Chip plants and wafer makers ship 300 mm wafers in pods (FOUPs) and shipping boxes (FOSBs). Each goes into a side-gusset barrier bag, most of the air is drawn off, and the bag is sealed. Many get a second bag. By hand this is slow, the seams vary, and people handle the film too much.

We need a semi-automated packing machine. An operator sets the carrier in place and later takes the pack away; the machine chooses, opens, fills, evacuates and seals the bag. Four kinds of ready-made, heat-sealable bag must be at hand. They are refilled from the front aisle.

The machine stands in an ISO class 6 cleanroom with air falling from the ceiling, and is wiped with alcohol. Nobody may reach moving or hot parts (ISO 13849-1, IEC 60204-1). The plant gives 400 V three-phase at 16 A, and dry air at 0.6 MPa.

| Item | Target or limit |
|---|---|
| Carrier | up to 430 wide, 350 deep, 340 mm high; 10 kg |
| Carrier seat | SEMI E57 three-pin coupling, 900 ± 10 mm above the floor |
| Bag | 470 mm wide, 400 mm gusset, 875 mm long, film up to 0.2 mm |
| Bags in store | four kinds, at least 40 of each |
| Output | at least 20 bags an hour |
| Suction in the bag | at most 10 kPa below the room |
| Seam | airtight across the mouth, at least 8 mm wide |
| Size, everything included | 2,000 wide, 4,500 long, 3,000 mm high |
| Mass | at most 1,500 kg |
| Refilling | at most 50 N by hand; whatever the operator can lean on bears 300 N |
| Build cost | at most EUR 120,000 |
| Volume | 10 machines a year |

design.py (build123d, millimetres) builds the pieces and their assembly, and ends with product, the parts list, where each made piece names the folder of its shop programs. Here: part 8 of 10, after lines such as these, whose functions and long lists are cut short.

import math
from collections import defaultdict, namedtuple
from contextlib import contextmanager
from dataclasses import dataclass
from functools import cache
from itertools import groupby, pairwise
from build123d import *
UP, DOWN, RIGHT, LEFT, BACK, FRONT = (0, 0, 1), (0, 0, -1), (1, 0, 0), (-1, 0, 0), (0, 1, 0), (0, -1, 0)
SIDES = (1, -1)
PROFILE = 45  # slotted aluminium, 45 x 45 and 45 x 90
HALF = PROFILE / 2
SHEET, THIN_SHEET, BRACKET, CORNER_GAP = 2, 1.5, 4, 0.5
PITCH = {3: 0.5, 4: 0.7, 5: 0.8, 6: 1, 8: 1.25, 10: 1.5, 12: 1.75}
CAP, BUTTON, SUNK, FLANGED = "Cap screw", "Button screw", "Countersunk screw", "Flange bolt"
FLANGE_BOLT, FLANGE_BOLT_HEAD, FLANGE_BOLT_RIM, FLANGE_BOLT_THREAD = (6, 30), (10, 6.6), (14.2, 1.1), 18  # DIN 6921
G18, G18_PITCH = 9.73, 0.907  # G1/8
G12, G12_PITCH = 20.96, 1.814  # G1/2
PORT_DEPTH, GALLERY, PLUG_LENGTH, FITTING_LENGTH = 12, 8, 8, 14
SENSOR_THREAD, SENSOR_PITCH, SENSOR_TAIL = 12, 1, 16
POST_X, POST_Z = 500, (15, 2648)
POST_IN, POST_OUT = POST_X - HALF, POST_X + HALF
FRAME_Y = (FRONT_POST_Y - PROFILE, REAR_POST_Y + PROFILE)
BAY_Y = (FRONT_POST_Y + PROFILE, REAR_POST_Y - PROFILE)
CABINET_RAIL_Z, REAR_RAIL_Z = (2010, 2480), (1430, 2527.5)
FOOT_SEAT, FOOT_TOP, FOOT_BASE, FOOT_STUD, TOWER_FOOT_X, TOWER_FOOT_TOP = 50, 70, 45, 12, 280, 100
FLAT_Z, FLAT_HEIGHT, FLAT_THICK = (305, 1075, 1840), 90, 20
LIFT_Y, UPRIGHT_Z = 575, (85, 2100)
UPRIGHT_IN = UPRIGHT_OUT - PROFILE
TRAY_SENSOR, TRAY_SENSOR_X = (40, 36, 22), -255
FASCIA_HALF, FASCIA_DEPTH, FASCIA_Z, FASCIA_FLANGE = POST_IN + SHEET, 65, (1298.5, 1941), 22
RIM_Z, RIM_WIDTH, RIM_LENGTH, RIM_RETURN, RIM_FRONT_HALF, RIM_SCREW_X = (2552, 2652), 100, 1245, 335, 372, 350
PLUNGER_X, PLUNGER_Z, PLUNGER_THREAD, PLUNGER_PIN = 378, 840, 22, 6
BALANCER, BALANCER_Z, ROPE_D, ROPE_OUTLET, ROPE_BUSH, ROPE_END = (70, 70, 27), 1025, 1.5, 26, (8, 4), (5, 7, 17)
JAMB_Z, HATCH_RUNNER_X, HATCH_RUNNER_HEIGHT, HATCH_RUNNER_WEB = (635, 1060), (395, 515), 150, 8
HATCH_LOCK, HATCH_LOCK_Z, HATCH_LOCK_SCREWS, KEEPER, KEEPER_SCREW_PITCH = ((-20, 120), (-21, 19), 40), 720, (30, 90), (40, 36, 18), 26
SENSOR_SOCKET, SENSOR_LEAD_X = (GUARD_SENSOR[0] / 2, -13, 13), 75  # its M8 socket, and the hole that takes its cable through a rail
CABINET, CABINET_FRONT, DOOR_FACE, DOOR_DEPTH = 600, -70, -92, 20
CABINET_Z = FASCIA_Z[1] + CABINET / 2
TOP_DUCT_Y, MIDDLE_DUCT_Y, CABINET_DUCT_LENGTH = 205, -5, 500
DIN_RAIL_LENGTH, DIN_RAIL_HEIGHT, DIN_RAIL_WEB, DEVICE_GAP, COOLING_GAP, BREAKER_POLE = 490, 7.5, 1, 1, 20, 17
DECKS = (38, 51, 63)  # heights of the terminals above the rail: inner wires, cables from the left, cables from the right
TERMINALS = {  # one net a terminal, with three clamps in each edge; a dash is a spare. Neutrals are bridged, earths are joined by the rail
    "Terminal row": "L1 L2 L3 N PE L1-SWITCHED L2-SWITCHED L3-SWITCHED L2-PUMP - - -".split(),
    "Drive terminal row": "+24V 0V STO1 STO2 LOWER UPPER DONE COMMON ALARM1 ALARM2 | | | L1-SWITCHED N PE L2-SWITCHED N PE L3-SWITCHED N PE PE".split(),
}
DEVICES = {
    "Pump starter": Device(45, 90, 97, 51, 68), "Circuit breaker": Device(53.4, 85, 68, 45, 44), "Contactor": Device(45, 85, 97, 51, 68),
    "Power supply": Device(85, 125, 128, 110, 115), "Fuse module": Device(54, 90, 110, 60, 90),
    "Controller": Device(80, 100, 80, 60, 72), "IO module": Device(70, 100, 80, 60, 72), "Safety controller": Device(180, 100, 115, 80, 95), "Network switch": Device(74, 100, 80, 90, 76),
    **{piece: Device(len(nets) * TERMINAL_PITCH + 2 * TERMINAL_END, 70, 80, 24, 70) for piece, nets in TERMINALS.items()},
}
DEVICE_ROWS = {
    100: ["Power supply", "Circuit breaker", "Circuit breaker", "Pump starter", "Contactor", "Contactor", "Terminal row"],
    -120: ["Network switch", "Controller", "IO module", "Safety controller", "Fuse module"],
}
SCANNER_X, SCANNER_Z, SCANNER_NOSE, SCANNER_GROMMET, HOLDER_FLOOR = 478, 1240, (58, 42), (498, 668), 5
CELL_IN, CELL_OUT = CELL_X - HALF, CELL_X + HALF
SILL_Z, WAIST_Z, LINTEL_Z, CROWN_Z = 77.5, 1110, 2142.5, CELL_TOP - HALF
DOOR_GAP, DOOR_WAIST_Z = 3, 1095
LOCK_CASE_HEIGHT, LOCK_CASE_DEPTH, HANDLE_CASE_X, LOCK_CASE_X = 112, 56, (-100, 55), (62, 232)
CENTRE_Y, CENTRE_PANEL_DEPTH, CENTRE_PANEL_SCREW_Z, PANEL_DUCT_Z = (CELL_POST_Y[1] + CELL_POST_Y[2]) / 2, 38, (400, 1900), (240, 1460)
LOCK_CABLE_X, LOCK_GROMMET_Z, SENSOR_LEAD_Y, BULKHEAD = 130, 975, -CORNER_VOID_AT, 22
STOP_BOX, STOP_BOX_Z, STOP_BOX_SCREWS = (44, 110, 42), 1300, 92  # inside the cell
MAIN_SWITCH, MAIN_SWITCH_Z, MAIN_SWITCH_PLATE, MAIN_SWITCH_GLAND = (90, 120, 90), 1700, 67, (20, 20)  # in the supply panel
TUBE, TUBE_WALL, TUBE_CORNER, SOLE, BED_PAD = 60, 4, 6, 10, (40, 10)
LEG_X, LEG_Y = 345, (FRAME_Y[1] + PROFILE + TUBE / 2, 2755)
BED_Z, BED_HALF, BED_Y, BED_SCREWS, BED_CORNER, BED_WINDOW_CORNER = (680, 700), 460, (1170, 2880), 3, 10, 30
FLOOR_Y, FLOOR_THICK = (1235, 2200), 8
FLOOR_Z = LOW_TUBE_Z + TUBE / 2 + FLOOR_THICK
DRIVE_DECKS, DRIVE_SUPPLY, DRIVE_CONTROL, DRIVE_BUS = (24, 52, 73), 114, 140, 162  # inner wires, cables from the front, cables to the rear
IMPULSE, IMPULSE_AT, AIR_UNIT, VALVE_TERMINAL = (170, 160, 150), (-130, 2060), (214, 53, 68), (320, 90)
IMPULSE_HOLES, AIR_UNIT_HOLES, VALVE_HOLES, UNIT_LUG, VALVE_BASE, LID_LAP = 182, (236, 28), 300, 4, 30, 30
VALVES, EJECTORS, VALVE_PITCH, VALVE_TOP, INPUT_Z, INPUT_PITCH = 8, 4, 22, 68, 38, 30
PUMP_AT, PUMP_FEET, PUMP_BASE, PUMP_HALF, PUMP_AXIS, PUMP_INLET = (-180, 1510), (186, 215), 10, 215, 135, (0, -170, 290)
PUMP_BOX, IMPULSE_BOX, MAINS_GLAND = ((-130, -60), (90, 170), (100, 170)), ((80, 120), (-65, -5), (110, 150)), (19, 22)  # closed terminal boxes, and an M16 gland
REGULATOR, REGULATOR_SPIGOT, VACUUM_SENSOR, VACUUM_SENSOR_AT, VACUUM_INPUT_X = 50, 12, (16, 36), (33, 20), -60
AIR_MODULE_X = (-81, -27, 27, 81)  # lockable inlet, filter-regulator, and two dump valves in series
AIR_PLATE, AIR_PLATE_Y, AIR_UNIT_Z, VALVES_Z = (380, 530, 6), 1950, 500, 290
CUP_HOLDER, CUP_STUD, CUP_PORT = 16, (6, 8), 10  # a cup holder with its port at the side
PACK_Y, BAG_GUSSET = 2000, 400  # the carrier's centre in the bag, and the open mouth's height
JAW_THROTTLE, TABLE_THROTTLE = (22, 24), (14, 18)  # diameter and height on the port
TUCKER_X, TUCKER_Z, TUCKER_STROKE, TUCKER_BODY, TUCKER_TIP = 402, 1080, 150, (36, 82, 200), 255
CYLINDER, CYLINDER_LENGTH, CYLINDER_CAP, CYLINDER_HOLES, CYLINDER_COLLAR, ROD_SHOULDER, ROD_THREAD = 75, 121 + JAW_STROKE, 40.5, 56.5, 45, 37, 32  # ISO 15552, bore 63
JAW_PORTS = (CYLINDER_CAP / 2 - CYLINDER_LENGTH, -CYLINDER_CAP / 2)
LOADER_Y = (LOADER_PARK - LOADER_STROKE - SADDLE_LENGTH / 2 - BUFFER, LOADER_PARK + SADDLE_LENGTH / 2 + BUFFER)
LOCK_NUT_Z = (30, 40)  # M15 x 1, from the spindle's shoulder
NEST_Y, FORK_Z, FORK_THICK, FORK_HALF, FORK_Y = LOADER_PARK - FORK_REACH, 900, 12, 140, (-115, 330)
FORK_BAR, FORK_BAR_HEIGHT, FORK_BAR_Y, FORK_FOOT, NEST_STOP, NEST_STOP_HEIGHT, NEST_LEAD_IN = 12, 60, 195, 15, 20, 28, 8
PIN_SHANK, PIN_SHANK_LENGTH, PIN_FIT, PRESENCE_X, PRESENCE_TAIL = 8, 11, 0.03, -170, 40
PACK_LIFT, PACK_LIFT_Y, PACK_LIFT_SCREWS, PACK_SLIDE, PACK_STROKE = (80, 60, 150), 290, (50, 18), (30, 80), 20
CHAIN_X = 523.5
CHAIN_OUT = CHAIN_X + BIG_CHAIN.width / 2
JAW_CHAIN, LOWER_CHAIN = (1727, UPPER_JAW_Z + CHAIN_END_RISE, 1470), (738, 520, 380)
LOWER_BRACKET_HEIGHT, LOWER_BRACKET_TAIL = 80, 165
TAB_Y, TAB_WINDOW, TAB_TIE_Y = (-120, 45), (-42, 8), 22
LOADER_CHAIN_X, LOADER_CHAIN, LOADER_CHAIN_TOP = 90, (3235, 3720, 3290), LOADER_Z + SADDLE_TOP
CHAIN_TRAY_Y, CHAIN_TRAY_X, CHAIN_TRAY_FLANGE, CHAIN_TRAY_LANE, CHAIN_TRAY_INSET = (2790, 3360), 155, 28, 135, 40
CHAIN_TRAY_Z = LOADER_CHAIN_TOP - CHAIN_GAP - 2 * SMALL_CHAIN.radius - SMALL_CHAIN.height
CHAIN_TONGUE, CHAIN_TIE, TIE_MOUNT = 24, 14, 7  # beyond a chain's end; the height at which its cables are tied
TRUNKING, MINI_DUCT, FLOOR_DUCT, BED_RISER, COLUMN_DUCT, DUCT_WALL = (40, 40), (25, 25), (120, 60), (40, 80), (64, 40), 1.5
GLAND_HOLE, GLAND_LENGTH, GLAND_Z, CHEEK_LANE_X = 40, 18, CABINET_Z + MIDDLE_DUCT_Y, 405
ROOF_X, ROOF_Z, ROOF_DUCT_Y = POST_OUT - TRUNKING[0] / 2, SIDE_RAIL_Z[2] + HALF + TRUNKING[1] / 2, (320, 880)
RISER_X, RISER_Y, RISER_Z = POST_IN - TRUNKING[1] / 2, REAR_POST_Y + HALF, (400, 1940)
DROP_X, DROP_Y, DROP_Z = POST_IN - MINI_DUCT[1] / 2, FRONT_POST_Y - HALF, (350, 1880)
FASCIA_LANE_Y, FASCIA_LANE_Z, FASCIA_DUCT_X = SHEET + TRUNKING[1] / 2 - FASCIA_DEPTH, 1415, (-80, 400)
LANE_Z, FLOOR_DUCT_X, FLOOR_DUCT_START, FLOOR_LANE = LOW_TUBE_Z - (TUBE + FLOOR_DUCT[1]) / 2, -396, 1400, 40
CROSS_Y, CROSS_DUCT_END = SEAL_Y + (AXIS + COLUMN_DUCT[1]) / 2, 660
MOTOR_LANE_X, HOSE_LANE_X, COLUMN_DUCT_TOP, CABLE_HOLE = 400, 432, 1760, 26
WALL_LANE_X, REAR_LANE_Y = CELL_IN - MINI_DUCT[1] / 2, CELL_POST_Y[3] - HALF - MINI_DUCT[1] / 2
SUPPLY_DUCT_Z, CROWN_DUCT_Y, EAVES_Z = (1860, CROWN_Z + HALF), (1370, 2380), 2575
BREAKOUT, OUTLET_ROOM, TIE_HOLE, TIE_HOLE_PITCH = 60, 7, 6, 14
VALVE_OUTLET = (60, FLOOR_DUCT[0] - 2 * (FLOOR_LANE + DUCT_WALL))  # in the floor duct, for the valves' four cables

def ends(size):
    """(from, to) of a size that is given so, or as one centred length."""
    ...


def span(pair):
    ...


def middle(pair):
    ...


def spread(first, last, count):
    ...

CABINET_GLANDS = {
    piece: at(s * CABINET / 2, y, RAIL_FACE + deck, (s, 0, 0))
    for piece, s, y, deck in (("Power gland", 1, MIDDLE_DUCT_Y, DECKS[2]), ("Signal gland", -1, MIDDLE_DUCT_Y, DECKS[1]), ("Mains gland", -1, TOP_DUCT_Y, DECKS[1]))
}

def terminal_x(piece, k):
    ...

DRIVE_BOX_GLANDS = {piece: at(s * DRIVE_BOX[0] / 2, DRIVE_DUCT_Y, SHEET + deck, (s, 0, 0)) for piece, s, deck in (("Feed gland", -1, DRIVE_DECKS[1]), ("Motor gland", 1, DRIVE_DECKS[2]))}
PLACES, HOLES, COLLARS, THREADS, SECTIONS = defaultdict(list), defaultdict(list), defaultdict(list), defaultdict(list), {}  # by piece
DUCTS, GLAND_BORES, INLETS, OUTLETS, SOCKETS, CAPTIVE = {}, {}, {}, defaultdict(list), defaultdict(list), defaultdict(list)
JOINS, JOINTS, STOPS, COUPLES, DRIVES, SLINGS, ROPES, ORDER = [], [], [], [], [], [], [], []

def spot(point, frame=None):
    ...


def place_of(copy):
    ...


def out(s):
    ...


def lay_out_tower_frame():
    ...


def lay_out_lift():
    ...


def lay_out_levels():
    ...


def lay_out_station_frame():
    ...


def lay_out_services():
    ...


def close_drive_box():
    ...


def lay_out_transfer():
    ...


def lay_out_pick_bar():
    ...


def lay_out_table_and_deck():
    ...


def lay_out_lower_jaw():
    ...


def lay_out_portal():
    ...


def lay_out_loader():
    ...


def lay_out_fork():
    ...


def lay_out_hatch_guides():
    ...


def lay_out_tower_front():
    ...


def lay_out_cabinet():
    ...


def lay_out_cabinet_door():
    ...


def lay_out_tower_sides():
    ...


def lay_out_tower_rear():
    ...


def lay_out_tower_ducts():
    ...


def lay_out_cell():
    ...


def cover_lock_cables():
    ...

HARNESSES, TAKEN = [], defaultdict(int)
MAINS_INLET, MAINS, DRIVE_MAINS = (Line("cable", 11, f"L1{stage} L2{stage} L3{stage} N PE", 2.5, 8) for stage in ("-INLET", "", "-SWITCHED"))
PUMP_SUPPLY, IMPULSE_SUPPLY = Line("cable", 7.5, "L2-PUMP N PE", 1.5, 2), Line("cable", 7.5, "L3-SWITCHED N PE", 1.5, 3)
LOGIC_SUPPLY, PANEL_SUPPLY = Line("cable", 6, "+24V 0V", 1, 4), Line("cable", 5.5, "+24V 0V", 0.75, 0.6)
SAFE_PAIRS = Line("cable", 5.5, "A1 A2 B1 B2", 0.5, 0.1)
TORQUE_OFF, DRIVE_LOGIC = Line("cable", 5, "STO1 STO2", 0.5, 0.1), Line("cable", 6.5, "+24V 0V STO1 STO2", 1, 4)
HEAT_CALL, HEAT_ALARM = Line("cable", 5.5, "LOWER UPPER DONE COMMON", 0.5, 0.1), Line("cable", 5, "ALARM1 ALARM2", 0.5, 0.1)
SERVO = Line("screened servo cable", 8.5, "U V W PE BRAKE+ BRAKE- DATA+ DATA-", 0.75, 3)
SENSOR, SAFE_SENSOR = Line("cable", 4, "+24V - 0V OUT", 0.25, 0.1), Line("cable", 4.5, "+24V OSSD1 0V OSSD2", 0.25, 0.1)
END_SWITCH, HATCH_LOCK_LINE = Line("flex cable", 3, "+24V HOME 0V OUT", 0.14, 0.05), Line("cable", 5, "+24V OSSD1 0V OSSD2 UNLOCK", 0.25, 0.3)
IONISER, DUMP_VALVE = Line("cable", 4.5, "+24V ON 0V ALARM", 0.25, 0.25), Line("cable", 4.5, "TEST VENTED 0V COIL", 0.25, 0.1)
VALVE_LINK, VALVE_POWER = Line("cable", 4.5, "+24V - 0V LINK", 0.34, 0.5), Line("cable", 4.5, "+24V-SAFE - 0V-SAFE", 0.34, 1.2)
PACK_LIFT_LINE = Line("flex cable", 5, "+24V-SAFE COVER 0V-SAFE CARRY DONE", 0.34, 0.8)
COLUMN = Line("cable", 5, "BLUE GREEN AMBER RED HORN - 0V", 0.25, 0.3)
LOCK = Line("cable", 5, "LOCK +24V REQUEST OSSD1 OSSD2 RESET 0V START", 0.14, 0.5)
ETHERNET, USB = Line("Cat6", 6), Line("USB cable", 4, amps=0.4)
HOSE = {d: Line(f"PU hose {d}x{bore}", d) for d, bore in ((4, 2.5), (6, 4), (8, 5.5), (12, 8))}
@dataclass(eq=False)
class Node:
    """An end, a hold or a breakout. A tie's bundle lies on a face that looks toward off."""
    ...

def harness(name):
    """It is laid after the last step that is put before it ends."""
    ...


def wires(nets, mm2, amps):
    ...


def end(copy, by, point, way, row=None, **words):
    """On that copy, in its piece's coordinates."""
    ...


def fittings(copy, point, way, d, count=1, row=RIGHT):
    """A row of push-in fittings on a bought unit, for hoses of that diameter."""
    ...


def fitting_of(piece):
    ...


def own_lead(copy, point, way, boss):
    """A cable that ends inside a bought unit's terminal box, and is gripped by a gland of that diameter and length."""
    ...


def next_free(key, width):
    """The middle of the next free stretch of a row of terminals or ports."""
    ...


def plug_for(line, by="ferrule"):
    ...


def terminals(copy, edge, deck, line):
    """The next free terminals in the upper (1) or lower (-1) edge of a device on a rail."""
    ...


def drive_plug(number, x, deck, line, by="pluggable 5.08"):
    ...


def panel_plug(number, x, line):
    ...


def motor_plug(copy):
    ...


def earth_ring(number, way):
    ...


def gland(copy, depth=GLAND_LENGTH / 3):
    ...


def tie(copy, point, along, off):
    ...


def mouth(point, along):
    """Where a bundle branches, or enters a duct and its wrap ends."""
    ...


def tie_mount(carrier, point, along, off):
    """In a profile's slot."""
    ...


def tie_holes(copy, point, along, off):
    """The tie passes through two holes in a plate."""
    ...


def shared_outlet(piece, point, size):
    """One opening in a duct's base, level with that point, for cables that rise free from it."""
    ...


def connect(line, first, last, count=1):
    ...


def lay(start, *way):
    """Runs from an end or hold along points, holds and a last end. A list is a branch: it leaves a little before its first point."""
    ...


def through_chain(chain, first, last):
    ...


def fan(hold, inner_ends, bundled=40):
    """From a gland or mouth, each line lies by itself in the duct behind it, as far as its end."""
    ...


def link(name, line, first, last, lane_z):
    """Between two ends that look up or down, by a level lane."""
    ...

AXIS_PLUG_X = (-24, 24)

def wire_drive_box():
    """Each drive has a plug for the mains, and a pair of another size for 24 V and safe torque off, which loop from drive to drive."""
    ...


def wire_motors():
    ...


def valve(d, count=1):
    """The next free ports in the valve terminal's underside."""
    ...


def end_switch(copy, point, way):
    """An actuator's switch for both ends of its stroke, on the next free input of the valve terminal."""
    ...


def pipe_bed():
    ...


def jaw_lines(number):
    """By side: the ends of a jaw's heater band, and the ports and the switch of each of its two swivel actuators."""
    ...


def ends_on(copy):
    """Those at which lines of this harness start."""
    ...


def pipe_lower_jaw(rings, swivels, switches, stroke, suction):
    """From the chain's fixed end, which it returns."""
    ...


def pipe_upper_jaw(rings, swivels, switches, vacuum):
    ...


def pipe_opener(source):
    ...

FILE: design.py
def deck_branch(source):
    """From the right column duct to the mouth cups, and along the bed to the heel cups."""
    bar = connect(HOSE[6], source, fitting_of("Cup bar"))
    right, left = (connect(HOSE[4], source, fittings(f"Heel cup-{k}", (CUP_HOLDER / 2, 0, -CUP_PORT), RIGHT, 4)) for k in (1, 2))
    (x, y, _), z, lie, across = bar.ahead(40), BED_Z[1] + 70, BED_Z[1] + 4, PACK_Y - 75
    return [
        (HOSE_LANE_X, CROSS_Y, z), (x, CROSS_Y, z), [(x, y, z), bar.ahead(40), bar],
        (x, y, z), (x, y - 130, lie), tie_holes("Bed-1", (x, PACK_Y + 40, BED_Z[1]), FRONT, UP), [(x, PACK_Y, lie), right.ahead(BREAKOUT), right],
        (x, across, lie), tie_holes("Bed-1", (0, across, BED_Z[1]), LEFT, UP), left.moved(y=across), left,
    ]


def pack_lift_branch():
    """From the right column duct over the bed, along the tray and through the loader's chain to the fork. Returns the way to the chain."""
    port = end("Valve terminal-1", "M12 5", (VALVE_HOLES / 2 - next_free("inputs", INPUT_PITCH), -VALVE_TERMINAL[1] / 2, INPUT_Z), FRONT)
    last = connect(PACK_LIFT_LINE, port, end("Pack lift-1", "M12 5", (PACK_LIFT[0] / 4, PACK_LIFT[1] / 2, FORK_BAR_HEIGHT / 2), BACK))
    x, (_, moving_y, fixed_y), r = LOADER_CHAIN_X, LOADER_CHAIN, PACK_LIFT_LINE.d / 2
    fixed = tie("Loader chain-1", (x, fixed_y + CHAIN_TIE, CHAIN_TRAY_Z + TIE_MOUNT), FRONT, UP)
    moving = through_chain("Loader chain-1", fixed, tie("Loader end link-1", spot((0, TAB_TIE_Y, -TIE_MOUNT), place_of("Loader end link-1")), FRONT, DOWN))
    bar, bend = FORK_HALF - FORK_BAR, moving_y + 55
    heel, *along = (tie_holes("Fork bar-1", (bar, y, z), FRONT, LEFT) for y, z in ((moving_y - 30, FORK_Z - 20), (moving_y - 190, last.at.Z), (moving_y - 350, last.at.Z)))
    lay(moving, (x, bend, moving.at.Z - r), (bar - r, bend, heel.at.Z), heel, *along, along[-1].moved(x=bar - r, y=along[-1].at.Y - 30), last.ahead(30), last)
    y, lie, turn = LOADER_Y[0] + 10, BED_Z[1] + r, fixed.at.Y + 45
    tray = [tie_holes("Chain tray-1", (CHAIN_TRAY_LANE, along, CHAIN_TRAY_Z), BACK, UP) for along in spread(CHAIN_TRAY_Y[0] + 20, fixed_y, 4)]
    return [
        (HOSE_LANE_X, CROSS_Y, BED_Z[1] + 55), (HOSE_LANE_X, CROSS_Y + 70, BED_Z[1] + 55), (HOSE_LANE_X, y - 100, lie), tie_holes("Bed-1", (HOSE_LANE_X, y - 60, BED_Z[1]), BACK, UP),
        (HOSE_LANE_X, y, lie), tie_holes("Bed-1", (LEG_X - TUBE, y, BED_Z[1]), LEFT, UP), (CHAIN_TRAY_LANE, y, lie), tray[0].moved(y=CHAIN_TRAY_Y[0] - 20, z=CHAIN_TRAY_Z + r),
        *tray, (CHAIN_TRAY_LANE, turn, CHAIN_TRAY_Z + r), (x, turn, fixed.at.Z + r), fixed,
    ]


def pipe_portal():
    with harness("Air lines and heaters"):
        jaws, tuckers, stroke, suction, opener, deck, lips = valve(8, 4), valve(4, 4), valve(4, 2), valve(8), valve(8), valve(6, 3), valve(4, 2)
        lower, upper = jaw_lines(1), jaw_lines(2)
        root = mouth((FLOOR_DUCT_X, CROSS_Y - 110, LANE_Z), BACK)
        x, y = TUBE - LEG_X, FLOOR_Y[1] + 60
        floor = tie_holes("Service floor-1", (x + 40, FLOOR_Y[1] - 20, FLOOR_Z), RIGHT, UP)
        lay(root, root.moved(y=y), (x, y, LANE_Z), (x, y, FLOOR_Z + 8), floor.moved(x=x, z=FLOOR_Z + 8), floor)
        for stud in ends_on("Impulse unit-1"):
            lay(floor, stud.moved(y=floor.at.Y), stud)
        risers, tucks, cylinders = {}, {}, {}
        for s in SIDES:
            x, number = s * HOSE_LANE_X, (3 - s) // 2
            tucker = connect(HOSE[4], tuckers, fittings(f"Tucker cylinder-{number}", (TUCKER_BODY[0] / 2, 0, -TUCKER_BODY[2] / 2), RIGHT, 4, 2, UP), 2)
            risers[s] = [mouth((x, CROSS_Y, z), UP) for z in (BED_Z[1] + 12, TUCKER_Z - 100)]
            switch = end_switch(f"Tucker cylinder-{number}", (TUCKER_BODY[0] / 2, 0, -TUCKER_BODY[2] / 2 - 20), RIGHT)
            tucks[s] = [(x, CROSS_Y, TUCKER_Z), tucker.moved(y=CROSS_Y), [tucker.ahead(20), tucker], switch.ahead(20), switch]
            low, high = (connect(HOSE[8], jaws, fittings(f"Jaw cylinder-{number}", (0, CYLINDER / 2 + JAW_THROTTLE[1], z), BACK, 8)) for z in JAW_PORTS)
            switch = end_switch(f"Jaw cylinder-{number}", (20, (CYLINDER - 3) / 2, middle(JAW_PORTS)), BACK)
            y = low.ahead(45)[1]
            cylinders[s] = [(low.at.X, CROSS_Y, LANE_Z), (low.at.X, y, FLOOR_Z), [low.moved(y=y), low], [low.moved(x=switch.at.X, y=y), switch.moved(y=y), switch], high.moved(y=y), high]
        x, outboard = HOSE_LANE_X, CHAIN_OUT + 35
        chains = pipe_lower_jaw(*lower, stroke, suction), pipe_opener(opener), pipe_upper_jaw(*upper, lips)
        (_, opener_y, opener_z), (_, upper_y, upper_z) = (node.ahead(-90) for node in chains[1:])
        tail = tie_holes("Lower chain bracket-1", chains[0].moved(y=chains[0].at.Y + TIE_MOUNT, z=LOWER_CHAIN[2] - LOWER_BRACKET_TAIL + 10), UP, FRONT)
        lay(
            root, [root.moved(y=CROSS_Y - 20), (-x, CROSS_Y, LANE_Z + 40), *risers[-1], *tucks[-1]], root.moved(y=CROSS_Y), cylinders[-1], cylinders[1],
            [
                (x, CROSS_Y, LANE_Z), risers[1][0], deck_branch(deck), pack_lift_branch(), risers[1][1], tucks[1],
                [(x, CROSS_Y, opener_z), (outboard, CROSS_Y, opener_z), (outboard, opener_y - 4, opener_z), (CHAIN_X, opener_y - 4, opener_z), chains[1]],
                mouth((x, CROSS_Y, upper_z - 80), UP), (x, CROSS_Y, upper_z - 30), (CHAIN_X, upper_y - 6, upper_z), chains[2],
            ],
            (CHAIN_X, CROSS_Y, LANE_Z), mouth((CHAIN_X, CROSS_Y + FLOOR_DUCT[0] / 2 + 10, LANE_Z), BACK), tail.moved(y=tail.at.Y - 8, z=LANE_Z), tail, chains[0],
        )
        inputs = [first for line, first, _ in HARNESSES[-1].lines if line in (END_SWITCH, PACK_LIFT_LINE)]
        fan(root, [port for port in ends_on("Valve terminal-1") if port not in inputs])
        for plug in inputs:
            lay(root, plug.moved(z=LANE_Z), plug)


def pipe_supply():
    first, last = (fittings("Air service unit-1", (s * AIR_UNIT[0] / 2, 0, 36), out(s), 12) for s in (-1, 1))
    with harness("Air inlet"):
        bulkhead = end("Air bulkhead-1", "fitting", (0, 0, -BULKHEAD), DOWN)
        lay(bulkhead, bulkhead.ahead(150), first.ahead(150), connect(HOSE[12], bulkhead, first))
    with harness("Valve supply"):
        port = fittings("Valve terminal-1", (VALVE_TERMINAL[0] / 2, 25, VALVE_BASE / 2), RIGHT, 12)
        lay(last, last.moved(y=port.ahead(70)[1]), port.ahead(70), connect(HOSE[12], last, port))


def wire_cabinet():
    """A phase takes a new name behind each breaker, contactor and starter."""
    def phases(stage=""):
        return wires(f"L1{stage} L2{stage} L3{stage}", MAINS.mm2, MAINS.amps)

    def side(line, copy, edge, level=0):
        return terminals(copy, edge, DECKS[level], line)

    control, coil = wires("+24V 0V", 0.75, 3), wires("A1 A2 NC1 NC2", 0.75, 0.3)
    links = [
        ("Drive breaker feed", phases(), ("Terminal row-1", -1), ("Circuit breaker-2", -1)),
        ("First contactor feed", phases("-FUSED"), ("Circuit breaker-2", 1), ("Contactor-1", 1)),
        ("Second contactor feed", phases("-BETWEEN"), ("Contactor-1", -1, 2), ("Contactor-2", -1, 2)),
        ("Drive terminal feed", phases("-SWITCHED"), ("Contactor-2", 1), ("Terminal row-1", 1)),
        ("Control breaker feed", wires("L1", 2.5, 2), ("Terminal row-1", -1, 1), ("Circuit breaker-1", -1)),
        ("Power supply live", wires("L1-CONTROL", 2.5, 2), ("Circuit breaker-1", 1), ("Power supply-1", 1)),
        ("Power supply neutral and earth", wires("N PE", 2.5, 2), ("Terminal row-1", 1), ("Power supply-1", 1)),
        ("Pump starter feed", wires("L2-SWITCHED", 1.5, 2), ("Terminal row-1", 1, 2), ("Pump starter-1", 1)),
        ("Pump terminal feed", wires("L2-PUMP", 1.5, 2), ("Pump starter-1", -1), ("Terminal row-1", -1)),
        ("Fuse module feed", wires("+24V-MAIN 0V", 4, 14), ("Power supply-1", -1), ("Fuse module-1", 1)),
        *[(f"{device} supply", control, ("Fuse module-1", 1), (f"{device}-1", 1)) for device in ("Network switch", "Controller", "IO module", "Safety controller")],
        *[(f"Contactor {k} coil and mirror contact", coil, ("Safety controller-1", 1), (f"Contactor-{k}", -1)) for k in (1, 2)],
        ("Pump starter control", wires("RUN 0V TRIPPED", 0.75, 0.1), ("IO module-1", 1), ("Pump starter-1", -1, 2)),
    ]
    for k, (name, line, *sides) in enumerate(links):
        first, last = (side(line, *each) for each in sides)
        duct_y = TOP_DUCT_Y if first.at.Z > CABINET_Z + max(DEVICE_ROWS) else MIDDLE_DUCT_Y
        link(name, line, first, last, CABINET_Z + duct_y + 4 * (k % 5 - 2))
    for pair in pairwise(DEVICE_ROWS[min(DEVICE_ROWS)][:-1]):
        first, last = (end(f"{device}-1", "RJ45", (s * (DEVICES[device].width / 2 - 35), -DEVICES[device].height / 2, DECKS[1] + 9 * s), FRONT, RIGHT) for device, s in zip(pair, SIDES))
        link(f"{pair[0]} bus", ETHERNET, first, last, first.at.Z - 65)


def from_cabinet(device, line, last, deck=None):
    """A cable from a device in the cabinet, as a rule on the deck of the gland at which the harness starts."""
    deck = deck or (DECKS[2] if HARNESSES[-1].words["name"] == "Power" else DECKS[1])
    copy, edge = ("Terminal row-1", -1) if device == "Terminal row" else (f"{device}-1", 1)
    return connect(line, terminals(copy, edge, deck, line), last)


def cabinet_ends():
    return [first for _, first, _ in HARNESSES[-1].lines if first.at.Z > FASCIA_Z[1]]


def column_branch(s, outlet):
    number = (3 - s) // 2
    plug, grommet = from_cabinet("IO module", COLUMN, end(f"Signal base-{number}", "M12 8", (0, 0, -44), DOWN)), gland(f"Grommet-{number}", 3)
    return [outlet.moved(x=s * CHEEK_LANE_X), grommet.moved(x=s * POST_IN), grommet, plug.moved(z=grommet.at.Z), plug]


def panel_sensor_branch(s, k):
    lead = from_cabinet("Safety controller", SAFE_SENSOR, end(f"Panel sensor-{2 * k + (3 - s) // 2}", "M12 4", (0, 0, SENSOR_TAIL), UP))
    x, _, z = lead.ahead(20)
    z += -40 if k else 80
    return [(s * DROP_X, DROP_Y, z), (x, DROP_Y, z), lead.ahead(20), lead]


def front_drop(s, outlet):
    x = s * CHEEK_LANE_X
    return [outlet.moved(x=x), outlet.moved(x=x, z=CABINET_RAIL_Z[0] - 20), (s * DROP_X, DROP_Y, DROP_Z[1] + 30), mouth((s * DROP_X, DROP_Y, DROP_Z[1] - 10), DOWN)]


def to_roof(s, outlet):
    x = s * CHEEK_LANE_X
    return [outlet.moved(x=x), (x, BAY_Y[0], GLAND_Z), (s * ROOF_X, ROOF_DUCT_Y[0] - 60, ROOF_Z), mouth((s * ROOF_X, ROOF_DUCT_Y[0] + 20, ROOF_Z), BACK)]


def down_riser(s):
    """From the roof duct's end round the rear post."""
    return [(s * ROOF_X, ROOF_DUCT_Y[1] + 20, ROOF_Z), (s * RISER_X, BAY_Y[1] - 30, ROOF_Z), (s * RISER_X, RISER_Y, ROOF_Z), mouth((s * RISER_X, RISER_Y, RISER_Z[1] - 20), DOWN)]


def from_above(name, x, y):
    return Node(name, Vector(x, y, RIM_Z[1]), Vector(DOWN), {"by": "open", "out": DOWN})


def wire_mains():
    """From the ceiling to the main switch, and on along the crown rail and the tower's eaves to the cabinet."""
    depth = CELL_IN - TRUNKING[1] / 2 - CELL_OUT
    inlet, outlet = (own_lead("Main switch-1", (x, MAIN_SWITCH[1] / 2, depth), BACK, MAIN_SWITCH_GLAND) for x in ends(MAIN_SWITCH_GLAND[0] + 2))
    with harness("Mains inlet"):
        supply = from_above("Mains", inlet.at.X, inlet.at.Y)
        lay(supply, inlet.moved(z=LINTEL_Z), connect(MAINS_INLET, supply, inlet))
    with harness("Mains feed"):
        entry, last, y = gland("Mains gland-1"), terminals("Terminal row-1", 1, DECKS[1], MAINS), CROWN_DUCT_Y[0] - 70
        lay(
            outlet, outlet.moved(z=CROWN_Z), mouth((-WALL_LANE_X, CROWN_DUCT_Y[1] - 20, CROWN_Z), FRONT),
            (-WALL_LANE_X, y, CROWN_Z), (-DROP_X, y, EAVES_Z), mouth((-DROP_X, FRAME_Y[1] - 20, EAVES_Z), FRONT),
            (-DROP_X, entry.at.Y, EAVES_Z), entry.moved(x=-CHEEK_LANE_X), entry, last.moved(z=entry.at.Z), connect(MAINS, outlet, last),
        )


def wire_power():
    outlet, inlet, deck = gland("Power gland-1"), gland("Feed gland-1"), DRIVE_DECKS[1]
    fascia = [(DROP_X, DROP_Y, FASCIA_LANE_Z), (DROP_X - 10, FASCIA_LANE_Y, FASCIA_LANE_Z)]
    with harness("Power"):
        top = tie_mount("Cabinet rail-2", (CHEEK_LANE_X - 20, FRAME_Y[0], CABINET_RAIL_Z[1]), UP, FRONT)
        host = from_cabinet("Network switch", ETHERNET, from_above("Host", top.at.X, FRAME_Y[0]))
        stop = from_cabinet("Safety controller", SAFE_PAIRS, end("Stop button contacts-1", "ferrule", (0, -19, -23), FRONT, RIGHT, pitch=4))
        panel = [from_cabinet(device, line, panel_plug(1, x, line)) for device, line, x in (("Fuse module", PANEL_SUPPLY, 30), ("Network switch", ETHERNET, -30))]
        turns = [[node.moved(y=FASCIA_LANE_Y, z=FASCIA_LANE_Z), node] for node in (stop, *panel)]
        roof, riser = to_roof(1, outlet), down_riser(1)
        lay(
            outlet, column_branch(1, outlet),
            [outlet.moved(x=CHEEK_LANE_X), top.moved(y=top.at.Y - 3, z=top.at.Z - 70), top, host],
            [
                *front_drop(1, outlet), panel_sensor_branch(1, 1),
                [*fascia, mouth((FASCIA_DUCT_X[1] - 12, FASCIA_LANE_Y, FASCIA_LANE_Z), LEFT), *turns[:-1], *turns[-1]], *panel_sensor_branch(1, 0),
            ],
            *roof,
        )
        inner = [
            from_cabinet(device, line, terminals("Drive terminal row-1", 1, deck - DIN_RAIL_HEIGHT, line))
            for device, line in (("Terminal row", DRIVE_MAINS), ("Fuse module", LOGIC_SUPPLY), ("Safety controller", TORQUE_OFF), ("IO module", HEAT_CALL), ("Safety controller", HEAT_ALARM))
        ]
        bus, lift = from_cabinet("Controller", ETHERNET, drive_plug(1, AXIS_PLUG_X[1], deck, ETHERNET)), drive_plug(1, AXIS_PLUG_X[0], deck, SERVO)
        earth = terminals("Drive terminal row-1", 1, deck - DIN_RAIL_HEIGHT, wires("PE", 4, 0))
        pump = end("Vacuum pump-1", plug_for(PUMP_SUPPLY, "M12 power"), (PUMP_BOX[0][0] + 25, PUMP_BOX[1][1], PUMP_AXIS), BACK)  # S-coded, 630 V, earth first
        motor, lead = connect(SERVO, lift, motor_plug("Lift motor-1")), from_cabinet("Terminal row", PUMP_SUPPLY, pump, DECKS[1])
        stud = connect(wires("PE", 4, 0), earth, earth_ring(1, LEFT))
        head = tie_mount("Head beam-1", (UPRIGHT_IN - 130, LIFT_Y - HALF, UPRIGHT_Z[1]), LEFT, UP)
        y, z = LEG_Y[0] + TUBE / 2 + 14, head.at.Z + SERVO.d / 2
        fork = mouth(inlet.moved(x=inlet.at.X + 2 * BREAKOUT, y=y), RIGHT)
        lay(
            inlet, [inlet.moved(y=y), stud.ahead(BREAKOUT), stud], inlet.moved(y=y), fork, inlet.moved(x=RISER_X, y=y), inlet.moved(x=RISER_X, y=RISER_Y),
            *riser[::-1], mouth((ROOF_X, ROOF_DUCT_Y[1] - 20, ROOF_Z), FRONT),
            [(ROOF_X, head.at.Y + 30, ROOF_Z), head.moved(x=ROOF_X, z=z + 15), head, head.moved(x=head.at.X - 80, z=z), motor.moved(z=z), motor], roof[-1],
        )
        floor, lie = tie_holes("Service floor-1", (lead.at.X + 75, FLOOR_Y[0] + 15, FLOOR_Z), LEFT, UP), FLOOR_Z + PUMP_SUPPLY.d / 2
        lay(fork, inlet.moved(y=y - 20), floor.moved(x=floor.at.X + 70, z=lie), floor, floor.moved(x=lead.at.X, z=lie), lead.moved(y=floor.at.Y - 8), lead)
        fan(outlet, cabinet_ends(), outlet.at.X - CABINET_DUCT_LENGTH / 2)  # bundled as far as the duct
        fan(inlet, [*inner, bus, lift, earth])
    with harness("Scanner lead"):
        first = end("Scanner lead-1", "lead", (SCANNER_GROMMET[0] - SCANNER_X, SCANNER_GROMMET[1] - SCANNER_Z, -8), DOWN)
        last, low, z = panel_plug(1, 90, USB), JAMB_Z[0] - 40, FASCIA_LANE_Z - 11
        lay(
            first, first.ahead(19), (POST_X, first.ahead(19)[1], low), (DROP_X - 5, DROP_Y - 50, low), (DROP_X - 5, DROP_Y - 5, low), (DROP_X - 5, DROP_Y - 5, z), (DROP_X - 10, FASCIA_LANE_Y, z),
            mouth((FASCIA_DUCT_X[1] - 40, FASCIA_LANE_Y, z), LEFT), last.moved(z=z), connect(USB, first, last),
        )


def guard_sensor_plug(number):
    return from_cabinet("Safety controller", SAFE_SENSOR, end(f"Guard sensor-{number}", "M8 4", SENSOR_SOCKET, RIGHT))


def through_guard_rail(number, behind):
    """From a point so far behind the rail, through its hole, to the sensor outside."""
    place = place_of(f"Guard sensor-{number}")
    return [*[spot((SENSOR_LEAD_X, SENSOR_LEAD_Y, z), place) for z in (-PROFILE - behind, SENSOR_SOCKET[2])], guard_sensor_plug(number)]


def limit_sensor_branch(number):
    lead = from_cabinet("IO module", SENSOR, end(f"Limit sensor-{number}", "M8 4", (0, 1 - SENSOR_THREAD / 2, SENSOR_TAIL - 5), FRONT))
    x, y, z = lead.ahead(20)
    return [(-RISER_X, RISER_Y, z + 60), (-RISER_X, RISER_Y - 5, z), (-RISER_X, y, z), (x, y, z), lead]


def side_guard_branch():
    lower, upper = through_guard_rail(1, 25), through_guard_rail(2, 30)
    x, y, z = -WALL_LANE_X, FRAME_Y[1] + HALF, RISER_Z[1] - 110
    return [
        (-RISER_X, RISER_Y, z), (-RISER_X, y, z), (-POST_OUT - 30, y, z), (-POST_OUT - 70, y, z + 70),
        [(x + 40, y, z + 70), *upper],
        (x + 40, y, z + 70), (x, RISER_Y, z + 70), (x, RISER_Y, lower[0][2]), *lower,
    ]

def cell_branches(lane):
    """From the cross duct's end: up the operator panel, and along the sill to the rear guards."""
    x, corner, rear = CELL_OUT - SHEET - TRUNKING[1] / 2, WALL_LANE_X - DOOR_GAP, REAR_LANE_Y
    locks, panel, guards = [], [], []
    for k, s in ((1, -1), (2, 1)):
        socket = spot((CELL_OUT + LOCK_CASE_DEPTH / 2, CENTRE_Y + s * LOCK_CABLE_X, DOOR_WAIST_Z - LOCK_CASE_HEIGHT / 2 + 4), place_of(f"Guard lock-{k}").inverse())
        plug, grommet = from_cabinet("Safety controller", LOCK, end(f"Guard lock-{k}", "M12 8", socket, (0, s, 0))), gland(f"Grommet-{k + 3}", 3)
        locks.append([(x, CENTRE_Y, LOCK_GROMMET_Z - 90), grommet.ahead(35), grommet, plug.moved(z=grommet.at.Z), plug])
        lead = through_guard_rail(k + 2, 18)
        hole = Vector(lead[0])
        guards.append([(corner, rear, hole.Z + 5), (hole.X + 90, rear, hole.Z + 5), *lead])
    for device, line, y in (("Fuse module", PANEL_SUPPLY, 30), ("Network switch", ETHERNET, -30)):
        plug = from_cabinet(device, line, panel_plug(2, y, line))
        panel.append([(x, CENTRE_Y, PANEL_DUCT_Z[1] - 30), plug.ahead(20), plug])
    stop = from_cabinet("Safety controller", SAFE_PAIRS, end("Stop box-1", "M12 4", (STOP_BOX[0] / 2, 0, -STOP_BOX[2] / 2), RIGHT), DECKS[2])
    return [
        [(CROSS_DUCT_END + 20, lane, LANE_Z), (x, CENTRE_Y, LANE_Z + 70), *locks, [(x, CENTRE_Y, STOP_BOX_Z), stop.ahead(BREAKOUT), stop], panel[0], *panel[1]],
        (CROSS_DUCT_END + 20, lane, LANE_Z), (WALL_LANE_X, lane, SILL_Z), mouth((WALL_LANE_X, rear - 60, SILL_Z), BACK), (corner, rear, SILL_Z - 5),
        guards[0], mouth((corner, rear, LINTEL_Z - 60), UP), *guards[1],
    ]


def wire_signals():
    outlet, x, lane = gland("Signal gland-1"), FLOOR_DUCT_X - FLOOR_LANE, CROSS_Y + FLOOR_LANE
    with harness("Signals"):
        hatch = from_cabinet("Safety controller", HATCH_LOCK_LINE, end("Hatch lock-1", "M12 5", (HATCH_LOCK[0][1], -8, HATCH_LOCK[2] / 2), RIGHT))
        trays = from_cabinet("Controller", SENSOR, end("Tray sensor-1", "M8 4", (-TRAY_SENSOR[0] / 2, 0, TRAY_SENSOR[2] / 2), LEFT))
        ioniser = from_cabinet("IO module", IONISER, end("Ioniser bar-1", "M8 4", (-300, 0, 30), LEFT))
        valves, coils = (
            from_cabinet(device, line, end("Valve terminal-1", "M12 4", (VALVE_TERMINAL[0] / 2, y, VALVE_BASE / 2), RIGHT), deck)
            for device, line, y, deck in (("Controller", VALVE_LINK, -30, DECKS[1]), ("Safety controller", VALVE_POWER, -5, DECKS[2]))
        )
        dumps = [from_cabinet("Safety controller", DUMP_VALVE, end("Air service unit-1", "M12 4", (along, -AIR_UNIT[1] / 2, 14), FRONT), DECKS[2]) for along in AIR_MODULE_X[2:]]
        presence = from_cabinet("Controller", SENSOR, end("Presence sensor-1", "M12 4", (0, 0, -PRESENCE_TAIL), DOWN))
        y, z, under = valves.ahead(40)[1], presence.ahead(30)[2], tie_holes("Bed-1", (x, LEG_Y[1] - 130, BED_Z[0]), BACK, DOWN)
        board = tie_holes("Air plate-1", (-LEG_X - TUBE / 2 - AIR_PLATE[2], AIR_PLATE_Y - AIR_PLATE[0] / 2 + 25, dumps[0].ahead(35)[2]), BACK, LEFT)
        shared_outlet("Floor duct", (x, y, LANE_Z), VALVE_OUTLET)
        lay(
            outlet, column_branch(-1, outlet),
            [
                *front_drop(-1, outlet), panel_sensor_branch(-1, 1), [(-DROP_X, DROP_Y, hatch.ahead(80)[2]), hatch.ahead(30), hatch], panel_sensor_branch(-1, 0),
                (-DROP_X, DROP_Y, trays.at.Z + 110), trays.moved(x=-DROP_X, z=trays.at.Z + 50), trays.moved(x=-DROP_X), trays,
            ],
            *to_roof(-1, outlet), *down_riser(-1), side_guard_branch(), limit_sensor_branch(2),
            [ioniser.moved(x=-RISER_X, y=RISER_Y), ioniser.moved(x=-RISER_X), ioniser], limit_sensor_branch(1),
            (-RISER_X, RISER_Y, FLOOR_Z), (x, FLOOR_DUCT_START - 170, FLOOR_Z), (x, FLOOR_DUCT_START - 60, LANE_Z), mouth((x, FLOOR_DUCT_START + 20, LANE_Z), BACK),
            *[[(x, y, LANE_Z), plug.moved(y=y), plug] for plug in (valves, coils)],
            [(x, y, LANE_Z), (x, y, board.at.Z), board.moved(x=board.at.X - 5, y=board.at.Y - 60), board, [dumps[1].moved(z=board.at.Z), dumps[1]], dumps[0].moved(z=board.at.Z), dumps[0]],
            [(x, CROSS_Y + 8, LANE_Z), (x, CROSS_Y + 8, BED_Z[0] - 15), under, under.moved(y=presence.at.Y, z=z), presence.moved(z=z), presence],
            (x, lane, LANE_Z), *cell_branches(lane),
        )
        fan(outlet, cabinet_ends())


def earth_cabinet():
    with harness("Cabinet earth"):
        line, wall, door = wires("PE", 4, 0)._replace(kind="flex wire"), earth_ring(3, UP), earth_ring(4, UP)
        row, (x, y, z) = DEVICES["Terminal row"], wall.ahead(BREAKOUT)
        first = end("Terminal row-1", "ferrule", (terminal_x("Terminal row", TERMINALS["Terminal row"].index("PE")), 5 - row.height / 2, row.shoulder), UP)
        lay(first, first.moved(y=y), (x - 10, y, z), connect(line, first, wall), (x - 15, y - 10, z + 25), door.moved(x=door.at.X + 15, y=CABINET_FRONT, z=z + 25), connect(line, wall, door))


lay_out_tower_frame()
lay_out_lift()
lay_out_tower_ducts()
lay_out_levels()
lay_out_tower_rear()
lay_out_station_frame()
lay_out_transfer()
lay_out_table_and_deck()
lay_out_pick_bar()
lay_out_lower_jaw()
lay_out_portal()
lay_out_loader()
lay_out_fork()
lay_out_services()
wire_drive_box()
wire_motors()
pipe_bed()
pipe_portal()
lay_out_hatch_guides()
lay_out_tower_front()
lay_out_cabinet()
wire_cabinet()
wire_power()
close_drive_box()
lay_out_cell()
pipe_supply()
wire_signals()
wire_mains()
cover_lock_cables()
lay_out_cabinet_door()
earth_cabinet()
lay_out_tower_sides()


# ---------------------------------------------------------------- Materials and bought parts


def copies(piece, shape):
    return [place * shape for place in PLACES[piece]]


def made(material, finish, *pieces, **words):
    return {piece: {"folder": piece.lower().replace(" ", "_"), "material": material, "finish": finish, **words} for piece in pieces}


def bought(name, material, *parts, **words):
    """The parts of one unit as sold: (piece, finish, grams). They are of the unit's main material, unless they are bare steel."""
    return {piece: {"bought": name, "material": STEEL if finish == STEEL else material, "finish": finish, "grams": grams, "threads": THREADS[piece], **words} for piece, finish, grams in parts}


def bought_duct(piece):
    """Stainless where it is welded to the station's frame."""
    length, width, height = DUCTS[piece]
    welded = any(copy == f"{piece}-1" and kind == "weld" for copy, _, kind in JOINS)
    kind, material, finish, density = ("stainless", STAINLESS, STAINLESS, 7.9) if welded else ("self-adhesive", "PVC", GREY, 1.4)
    grams = round(2 * (width + height) * DUCT_WALL * length * density / 1000)
    return bought(f"{kind} cable duct {width} x {height} with cover, cut to {length:.0f}", material, (piece, finish, grams))[piece]


def thread(piece, male, d, pitch, first, last):
    THREADS[piece].append({"male": male, "d": d, "pitch": pitch, "from": (0, 0, first), "to": (0, 0, last)})


thread("Levelling foot", True, FOOT_STUD, PITCH[FOOT_STUD], FOOT_SEAT, FOOT_TOP)
thread("Tower foot", True, FOOT_STUD, PITCH[FOOT_STUD], FOOT_SEAT, TOWER_FOOT_TOP)
thread("Flange bolt M6x30", True, FLANGE_BOLT[0], PITCH[FLANGE_BOLT[0]], FLANGE_BOLT_THREAD - FLANGE_BOLT[1], -FLANGE_BOLT[1])
thread("Screw plug", True, G18, G18_PITCH, -PLUG_LENGTH, 0)
thread("Suction cup", True, G18, G18_PITCH, 0, 7.5)
thread("Sprung cup", True, G18, G18_PITCH, 0, 8)
thread("Vacuum regulator", True, G12, G12_PITCH, -REGULATOR_SPIGOT, 0)
thread("Vacuum sensor", True, G18, G18_PITCH, -PLUG_LENGTH, 0)
thread("Push-in fitting", True, G18, G18_PITCH, -6, 0)
thread("Large push-in fitting", True, G18, G18_PITCH, -6, 0)
thread("Lip cup", True, CUP_STUD[0], PITCH[CUP_STUD[0]], 0, CUP_STUD[1])
thread("Heel cup", True, CUP_STUD[0], PITCH[CUP_STUD[0]], 0, CUP_STUD[1])
thread("Air bulkhead", True, BULKHEAD, 1.5, -BULKHEAD, 0)
thread("Bulkhead nut", False, BULKHEAD, 1.5, -6, 0)
thread("Panel sensor", True, SENSOR_THREAD, SENSOR_PITCH, 0, -2 * FLAT_THICK)
thread("Jaw piston", True, 16, 1.5, ROD_SHOULDER, ROD_SHOULDER + ROD_THREAD)
thread("Index plunger", True, 12, 1.5, 0, -PLUNGER_THREAD)
thread("Rope anchor", True, ROPE_END[0], PITCH[ROPE_END[0]], 0, -ROPE_END[1])
thread("Stop button", True, 22, 1.5, -13, -0.5)
thread("Stop button contacts", False, 22, 1.5, -13, -SHEET - 1)
thread("Buffer", True, 6, PITCH[6], 0, -10)
thread("Lip rest", True, 6, PITCH[6], 0, -10)
thread("Main switch", True, 22, 1.5, -SHEET, 8)
thread("Main switch plate", False, 22, 1.5, 0, 10)
thread("Loader spindle", True, 15, 1, -LOCK_NUT_Z[0], -LOCK_NUT_Z[1])
thread("Fixed bearing", False, 15, 1, *LOCK_NUT_Z)
thread("Presence sensor", True, SENSOR_THREAD, SENSOR_PITCH, 0, span(BED_Z) - 1)
thread("Limit sensor", True, SENSOR_THREAD, SENSOR_PITCH, 0, -2 * FLAT_THICK)

WHITE, ALUMINIUM, STAINLESS, STEEL = "#e6e2d6 paint", "aluminium", "stainless steel", "steel"
BLACK, GREY, RED, DARK = "black plastic", "#b4b7ba plastic", "#c0281e plastic", "#2b2d30 paint"
STANDARDS = {CAP: "ISO4762", BUTTON: "ISO7380", SUNK: "ISO10642"}

PIECES = {
    **made(
        "aluminium 6063-T6", ALUMINIUM,
        "Front post right", "Front post left", "Rear post right", "Rear post left", "Front base beam", "Rear base beam", "Side rail", "Cabinet rail", "Rear rail",
        "Upright right", "Upright left", "Head beam", "Hatch jamb", "Opener beam", "Jaw beam", "Loader beam", "Loader leg",
        "Cell front post right", "Cell front post left", "Cell rear post right", "Cell rear post left", "Cell second post right", "Cell third post right", "Cell middle post left",
        "Crown rail", "Bay rail", "Guard bay rail", "Short rail", "Cell rear rail", "Tie rail",
        "Hinge stile", "Lock stile", "Door rail", "Door waist rail", "Guard stile", "Side guard rail", "Rear guard rail",
    ),
    **made(
        "aluminium 6061-T6", ALUMINIUM,
        "Side flat", "Level rest", "Stack rest", "Strap clamp", "Head plate", "Idler plate", "Idler spacer", "Belt lug", "Belt clamp", "Stack post",
        "Cheek bracket", "Panel stiffener", "Hatch frame", "Hatch plate", "Door stop", "Guard tongue",
        "Bed", "Air plate", "Portal tie", "Column link", "Portal brace", "Transfer arm", "Pick bar", "Deck post", "Cup bar", "Table plate",
        "Opener end plate", "Suction plate", "Jaw end plate", "Finger plate", "Jaw plate", "Seal bar",
        "Loader sole", "Loader drive plate", "Loader end plate", "Saddle", "Fork foot", "Fork bar", "Fork plate", "Pack plate",
    ),
    **made("aluminium 5052-H32", ALUMINIUM, "Level plate", "Top level plate", "Level side", "Top level side right", "Top level side left", "Runner bar", "Service floor", "Deck"),
    **made("galvanised steel DX51D", "zinc steel", "Mounting plate"),
    **made(
        "steel DC01", WHITE,
        "Corner cover right", "Corner cover left", "Cross strip", "Ledge strip", "Ledge", "Switch cover", "Fascia", "Cheek",
        "Lower service panel", "Upper service panel", "Panel hook", "Top panel right", "Top panel left", "Rear panel",
        "Infill panel", "Operator panel", "Supply panel", "Lock shelf", "Drive box", "Drive box lid",
    ),
    **made(
        "stainless steel 304", STAINLESS,
        "Tray pan", "Tray grip", "Cabinet", "Cabinet rim", "Cabinet collar", "Cabinet door", "Guard clip",
        "Front leg", "Rear leg", "Top tube", "Low tube", "Cross tube", "Leg sole", "Bed pad", "Tucker blade", "Lower finger", "Upper finger",
        "Transfer chain tab", "Chain arm", "Lower chain arm", "Opener chain bracket", "Jaw chain bracket", "Lower chain bracket", "Chain tray",
    ),
    **made("stainless steel 304", "polished stainless steel", "Side rim right", "Side rim left", "Front rim"),
    **made("stainless steel 303", STAINLESS, "Lift shaft", "Idler pin", "Rod extension", "Nest pin"),
    **made("stainless steel 316", STAINLESS, "Nozzle", "Nozzle block"),
    **made("hardened shaft steel", "chrome", "Table rod", "Jaw rod"),
    **made("brass C360", "brass", "Band nut"),
    **made("stainless spring steel 301", STAINLESS, "Band spring", flexible=True),
    **made(
        "PC ESD", "clear",
        "Lower front pane", "Upper front pane", "Lower side pane", "Upper side pane", "Hatch pane",
        "Wide top pane", "Narrow top pane", "Rear top pane", "Wall pane", "Lower door pane", "Upper door pane", "Side guard pane", "Rear guard pane",
    ),
    **made("UHMW-PE", "white plastic", "Side block", "End block", "Bag stop", "Fill gauge"),
    **made("acetal (POM)", "white plastic", "Table rail", "Nest stop"),
    **made("acetal (POM)", BLACK, "Hatch runner", "Scanner holder"),
    **made("phenolic laminate", "#6b4423 plastic", "Band block"),
    **made("silicone", "#b5482f rubber", "Seal cushion", "Soft strip"),
    **made("foam", "black rubber", "Cabinet seal"),
    **made("foam", "#b5482f rubber", "Sponge lip"),
    **{piece: {"bought": piece.replace(kind, standard), "finish": STAINLESS} for kind, standard in STANDARDS.items() for piece in PLACES if piece.startswith(kind)},
    "Set screw": {"bought": "ISO4026 M6x10", "finish": STAINLESS},
    "Tension screw": {"bought": "ISO4017 M6x35", "finish": STAINLESS},
    **dict.fromkeys(("Shaft bearing outer", "Shaft bearing inner"), {"bought": "BEARING 6203"}),
    **dict.fromkeys(("Spindle bearing outer", "Spindle bearing inner"), {"bought": "BEARING 6002"}),
    **bought("hex flange bolt M6 x 30, A2-70, DIN 6921", STAINLESS, ("Flange bolt M6x30", STAINLESS, 11)),
    **bought("hexagon socket pipe plug DIN 906 R1/8", STEEL, ("Screw plug", STAINLESS, 4)),
    **bought("levelling foot M12, base 45", STEEL, ("Levelling foot", "#4a4c4f paint", 110)),
    **bought("levelling foot M12, base 45, 100 high", STEEL, ("Tower foot", "#4a4c4f paint", 135)),
    **bought("profile rail 25 x 1780 with slot clamp bar and 30 screws M6 at 60", STEEL, ("Lift rail", STEEL, 7100)),
    **bought("profile rail 20 x 1053 with slot clamp bar and 18 screws M5 at 60", STEEL, ("Loader rail", STEEL, 3080)),
    **bought("profile rail carriage 25, low", STEEL, ("Lift carriage", STEEL, 440)),
    **bought("profile rail carriage 25, flanged, long", STEEL, ("Level carriage", STEEL, 800)),
    **bought("profile rail carriage 20, preloaded", STEEL, ("Loader carriage", STEEL, 300)),
    **bought("AC servo motor 60 flange, 230 V 400 W, 3000 rpm", STEEL, ("Loader motor", DARK, 1131), ("Loader motor rotor", STEEL, 169)),
    **bought(
        "right-angle hollow-shaft gearbox 25:1 with AC servo motor 230 V 750 W, 3000 rpm, brake", ALUMINIUM,
        ("Lift gearbox", ALUMINIUM, 2700), ("Gearbox sleeve", STEEL, 1050), ("Lift motor", DARK, 2530), ("Lift motor rotor", STEEL, 720),
    ),
    **bought("parallel key DIN 6885 A 6x6x28", STEEL, ("Shaft key", STEEL, 8)),
    **bought("timing pulley HTD 8M 30, 24 teeth, bore 20 with keyway", ALUMINIUM, ("Drive pulley", ALUMINIUM, 290)),
    **bought("toothed idler pulley HTD 8M 30, 24 teeth, on ball bearings", ALUMINIUM, ("Idler pulley", ALUMINIUM, 300)),
    **bought("timing belt HTD 3984-8M-30, polyurethane with steel cords", "rubber PU", ("Lift belt", "#c9c6bd rubber", 750), flexible=True),
    **bought("telescopic ball runner 45 x 900 with hold-in detent", STAINLESS, ("Runner track", STAINLESS, 1500), ("Runner slide", STAINLESS, 1100)),
    **bought("coated polyester webbing 32 x 2, 308 long, two sewn-in rods", "webbing", ("Strap", "white plastic", 22)),
    **bought("coated polyester webbing 32 x 2, 338 long, two sewn-in rods", "webbing", ("Top strap", "white plastic", 24)),
    **bought("inductive sensor M12 x 62 with angled socket, 24 V, for all metals", STAINLESS, ("Limit sensor", STAINLESS, 28)),
    **bought("ioniser bar 600, 24 V 6 W", "ABS", ("Ioniser bar", GREY, 650)),
    **bought("coded safety sensor 24 V with M8 socket and captive screws, assured on within 8 mm", "PBT", ("Guard sensor", BLACK, 40)),
    **bought("coded target for safety sensor, with captive screws", "PBT", ("Guard sensor target", BLACK, 20)),
    **bought("guard locking switch with solenoid bolt, 24 V 6 W", "polyamide", ("Hatch lock", BLACK, 380), ("Hatch bolt", STEEL, 20)),
    **bought("coded keeper for guard locking switch", STAINLESS, ("Hatch keeper", STAINLESS, 150)),
    **bought("laser distance sensor 24 V, range 1 m, spot 2 mm", "ABS", ("Tray sensor", BLACK, 45)),
    **bought("tube handle 26 x 608", STAINLESS, ("Hatch handle", STAINLESS, 750)),
    **bought("constant-force spring balancer 25 N, coated rope 1.5 with eye, stroke 300", "polyamide", ("Hatch balancer", BLACK, 190)),
    **bought("rope anchor stud M5", STAINLESS, ("Rope anchor", STAINLESS, 8)),
    **bought("index plunger M12x1.5, pin 6", STAINLESS, ("Index plunger", STAINLESS, 35), ("Index knob", STAINLESS, 110)),
    **bought("snap-in recessed grip 160 x 78", STAINLESS, ("Recessed grip", "chrome", 150)),
    **bought("clip-in quarter-turn lock, square 7, with ramped cam 25", "zinc alloy", ("Panel lock", "chrome", 45), ("Panel lock cam", "zinc steel", 13)),
    **bought("clip-in quarter-turn lock, double bit", "zinc alloy", ("Cabinet lock", "chrome", 40), ("Cabinet lock insert", "chrome", 44)),
    **bought("concealed lift-off cabinet hinge, 100 degrees, weld-on eye", STAINLESS, ("Cabinet hinge arm", STAINLESS, 45), ("Cabinet hinge eye", STAINLESS, 15)),
    **bought("DIN rail 35 x 7.5 x 490", STEEL, ("DIN rail", "zinc steel", 160)),
    **bought("DIN rail 35 x 7.5 x 140", STEEL, ("Terminal rail", "zinc steel", 46)),
    **bought("DIN rail 35 x 7.5 x 480", STEEL, ("Drive rail", "zinc steel", 157)),
    **{piece: bought_duct(piece) for piece in DUCTS},
    **{piece: bought(f"split snap-in cable gland 40, insert for the {piece.split()[0].lower()} cables", "polyamide", (piece, BLACK, 30))[piece] for piece in (*CABINET_GLANDS, *DRIVE_BOX_GLANDS)},
    **bought("snap-in cable tie mount for slot 8", "polyamide", ("Slot tie mount", BLACK, 2)),
    **bought("push-in fitting G1/8 for 6 mm hose", "nickel-plated brass", ("Push-in fitting", "chrome", 12)),
    **bought("push-in fitting G1/8 for 8 mm hose", "nickel-plated brass", ("Large push-in fitting", "chrome", 14)),
    **bought("push-in bulkhead union M22x1.5 for 12 mm hose", "nickel-plated brass", ("Air bulkhead", "chrome", 90)),
    **bought("lock nut M22x1.5", "nickel-plated brass", ("Bulkhead nut", "chrome", 13)),
    **bought("fail-safe inductive sensor M12 x 78, 24 V", STAINLESS, ("Panel sensor", STAINLESS, 36)),
    **bought("DIN electronic fuse 24 V, 8 channels of 0.5 to 6 A", "polyamide", ("Fuse module", GREY, 200)),
    **bought("DIN Ethernet switch 24 V, 8 ports", "polyamide", ("Network switch", DARK, 260)),
    **bought("earthing weld stud M6 x 16 with nut", STAINLESS, ("Earth stud", STAINLESS, 8)),
    **bought("enclosed main switch-disconnector 3 pole 400 V 25 A, lockable", "polyamide", ("Main switch", GREY, 420), ("Main switch plate", "yellow plastic", 35), ("Main switch handle", RED, 30)),
    **bought("DIN motor starter 230 V with overload trip set to 2 A, control 24 V", "polyamide", ("Pump starter", GREY, 300)),
    **bought("DIN circuit breaker 3 pole 400 V 13 A", "polyamide", ("Circuit breaker", GREY, 350)),
    **bought("DIN contactor 3 pole 25 A, coil 24 V", "polyamide", ("Contactor", GREY, 550)),
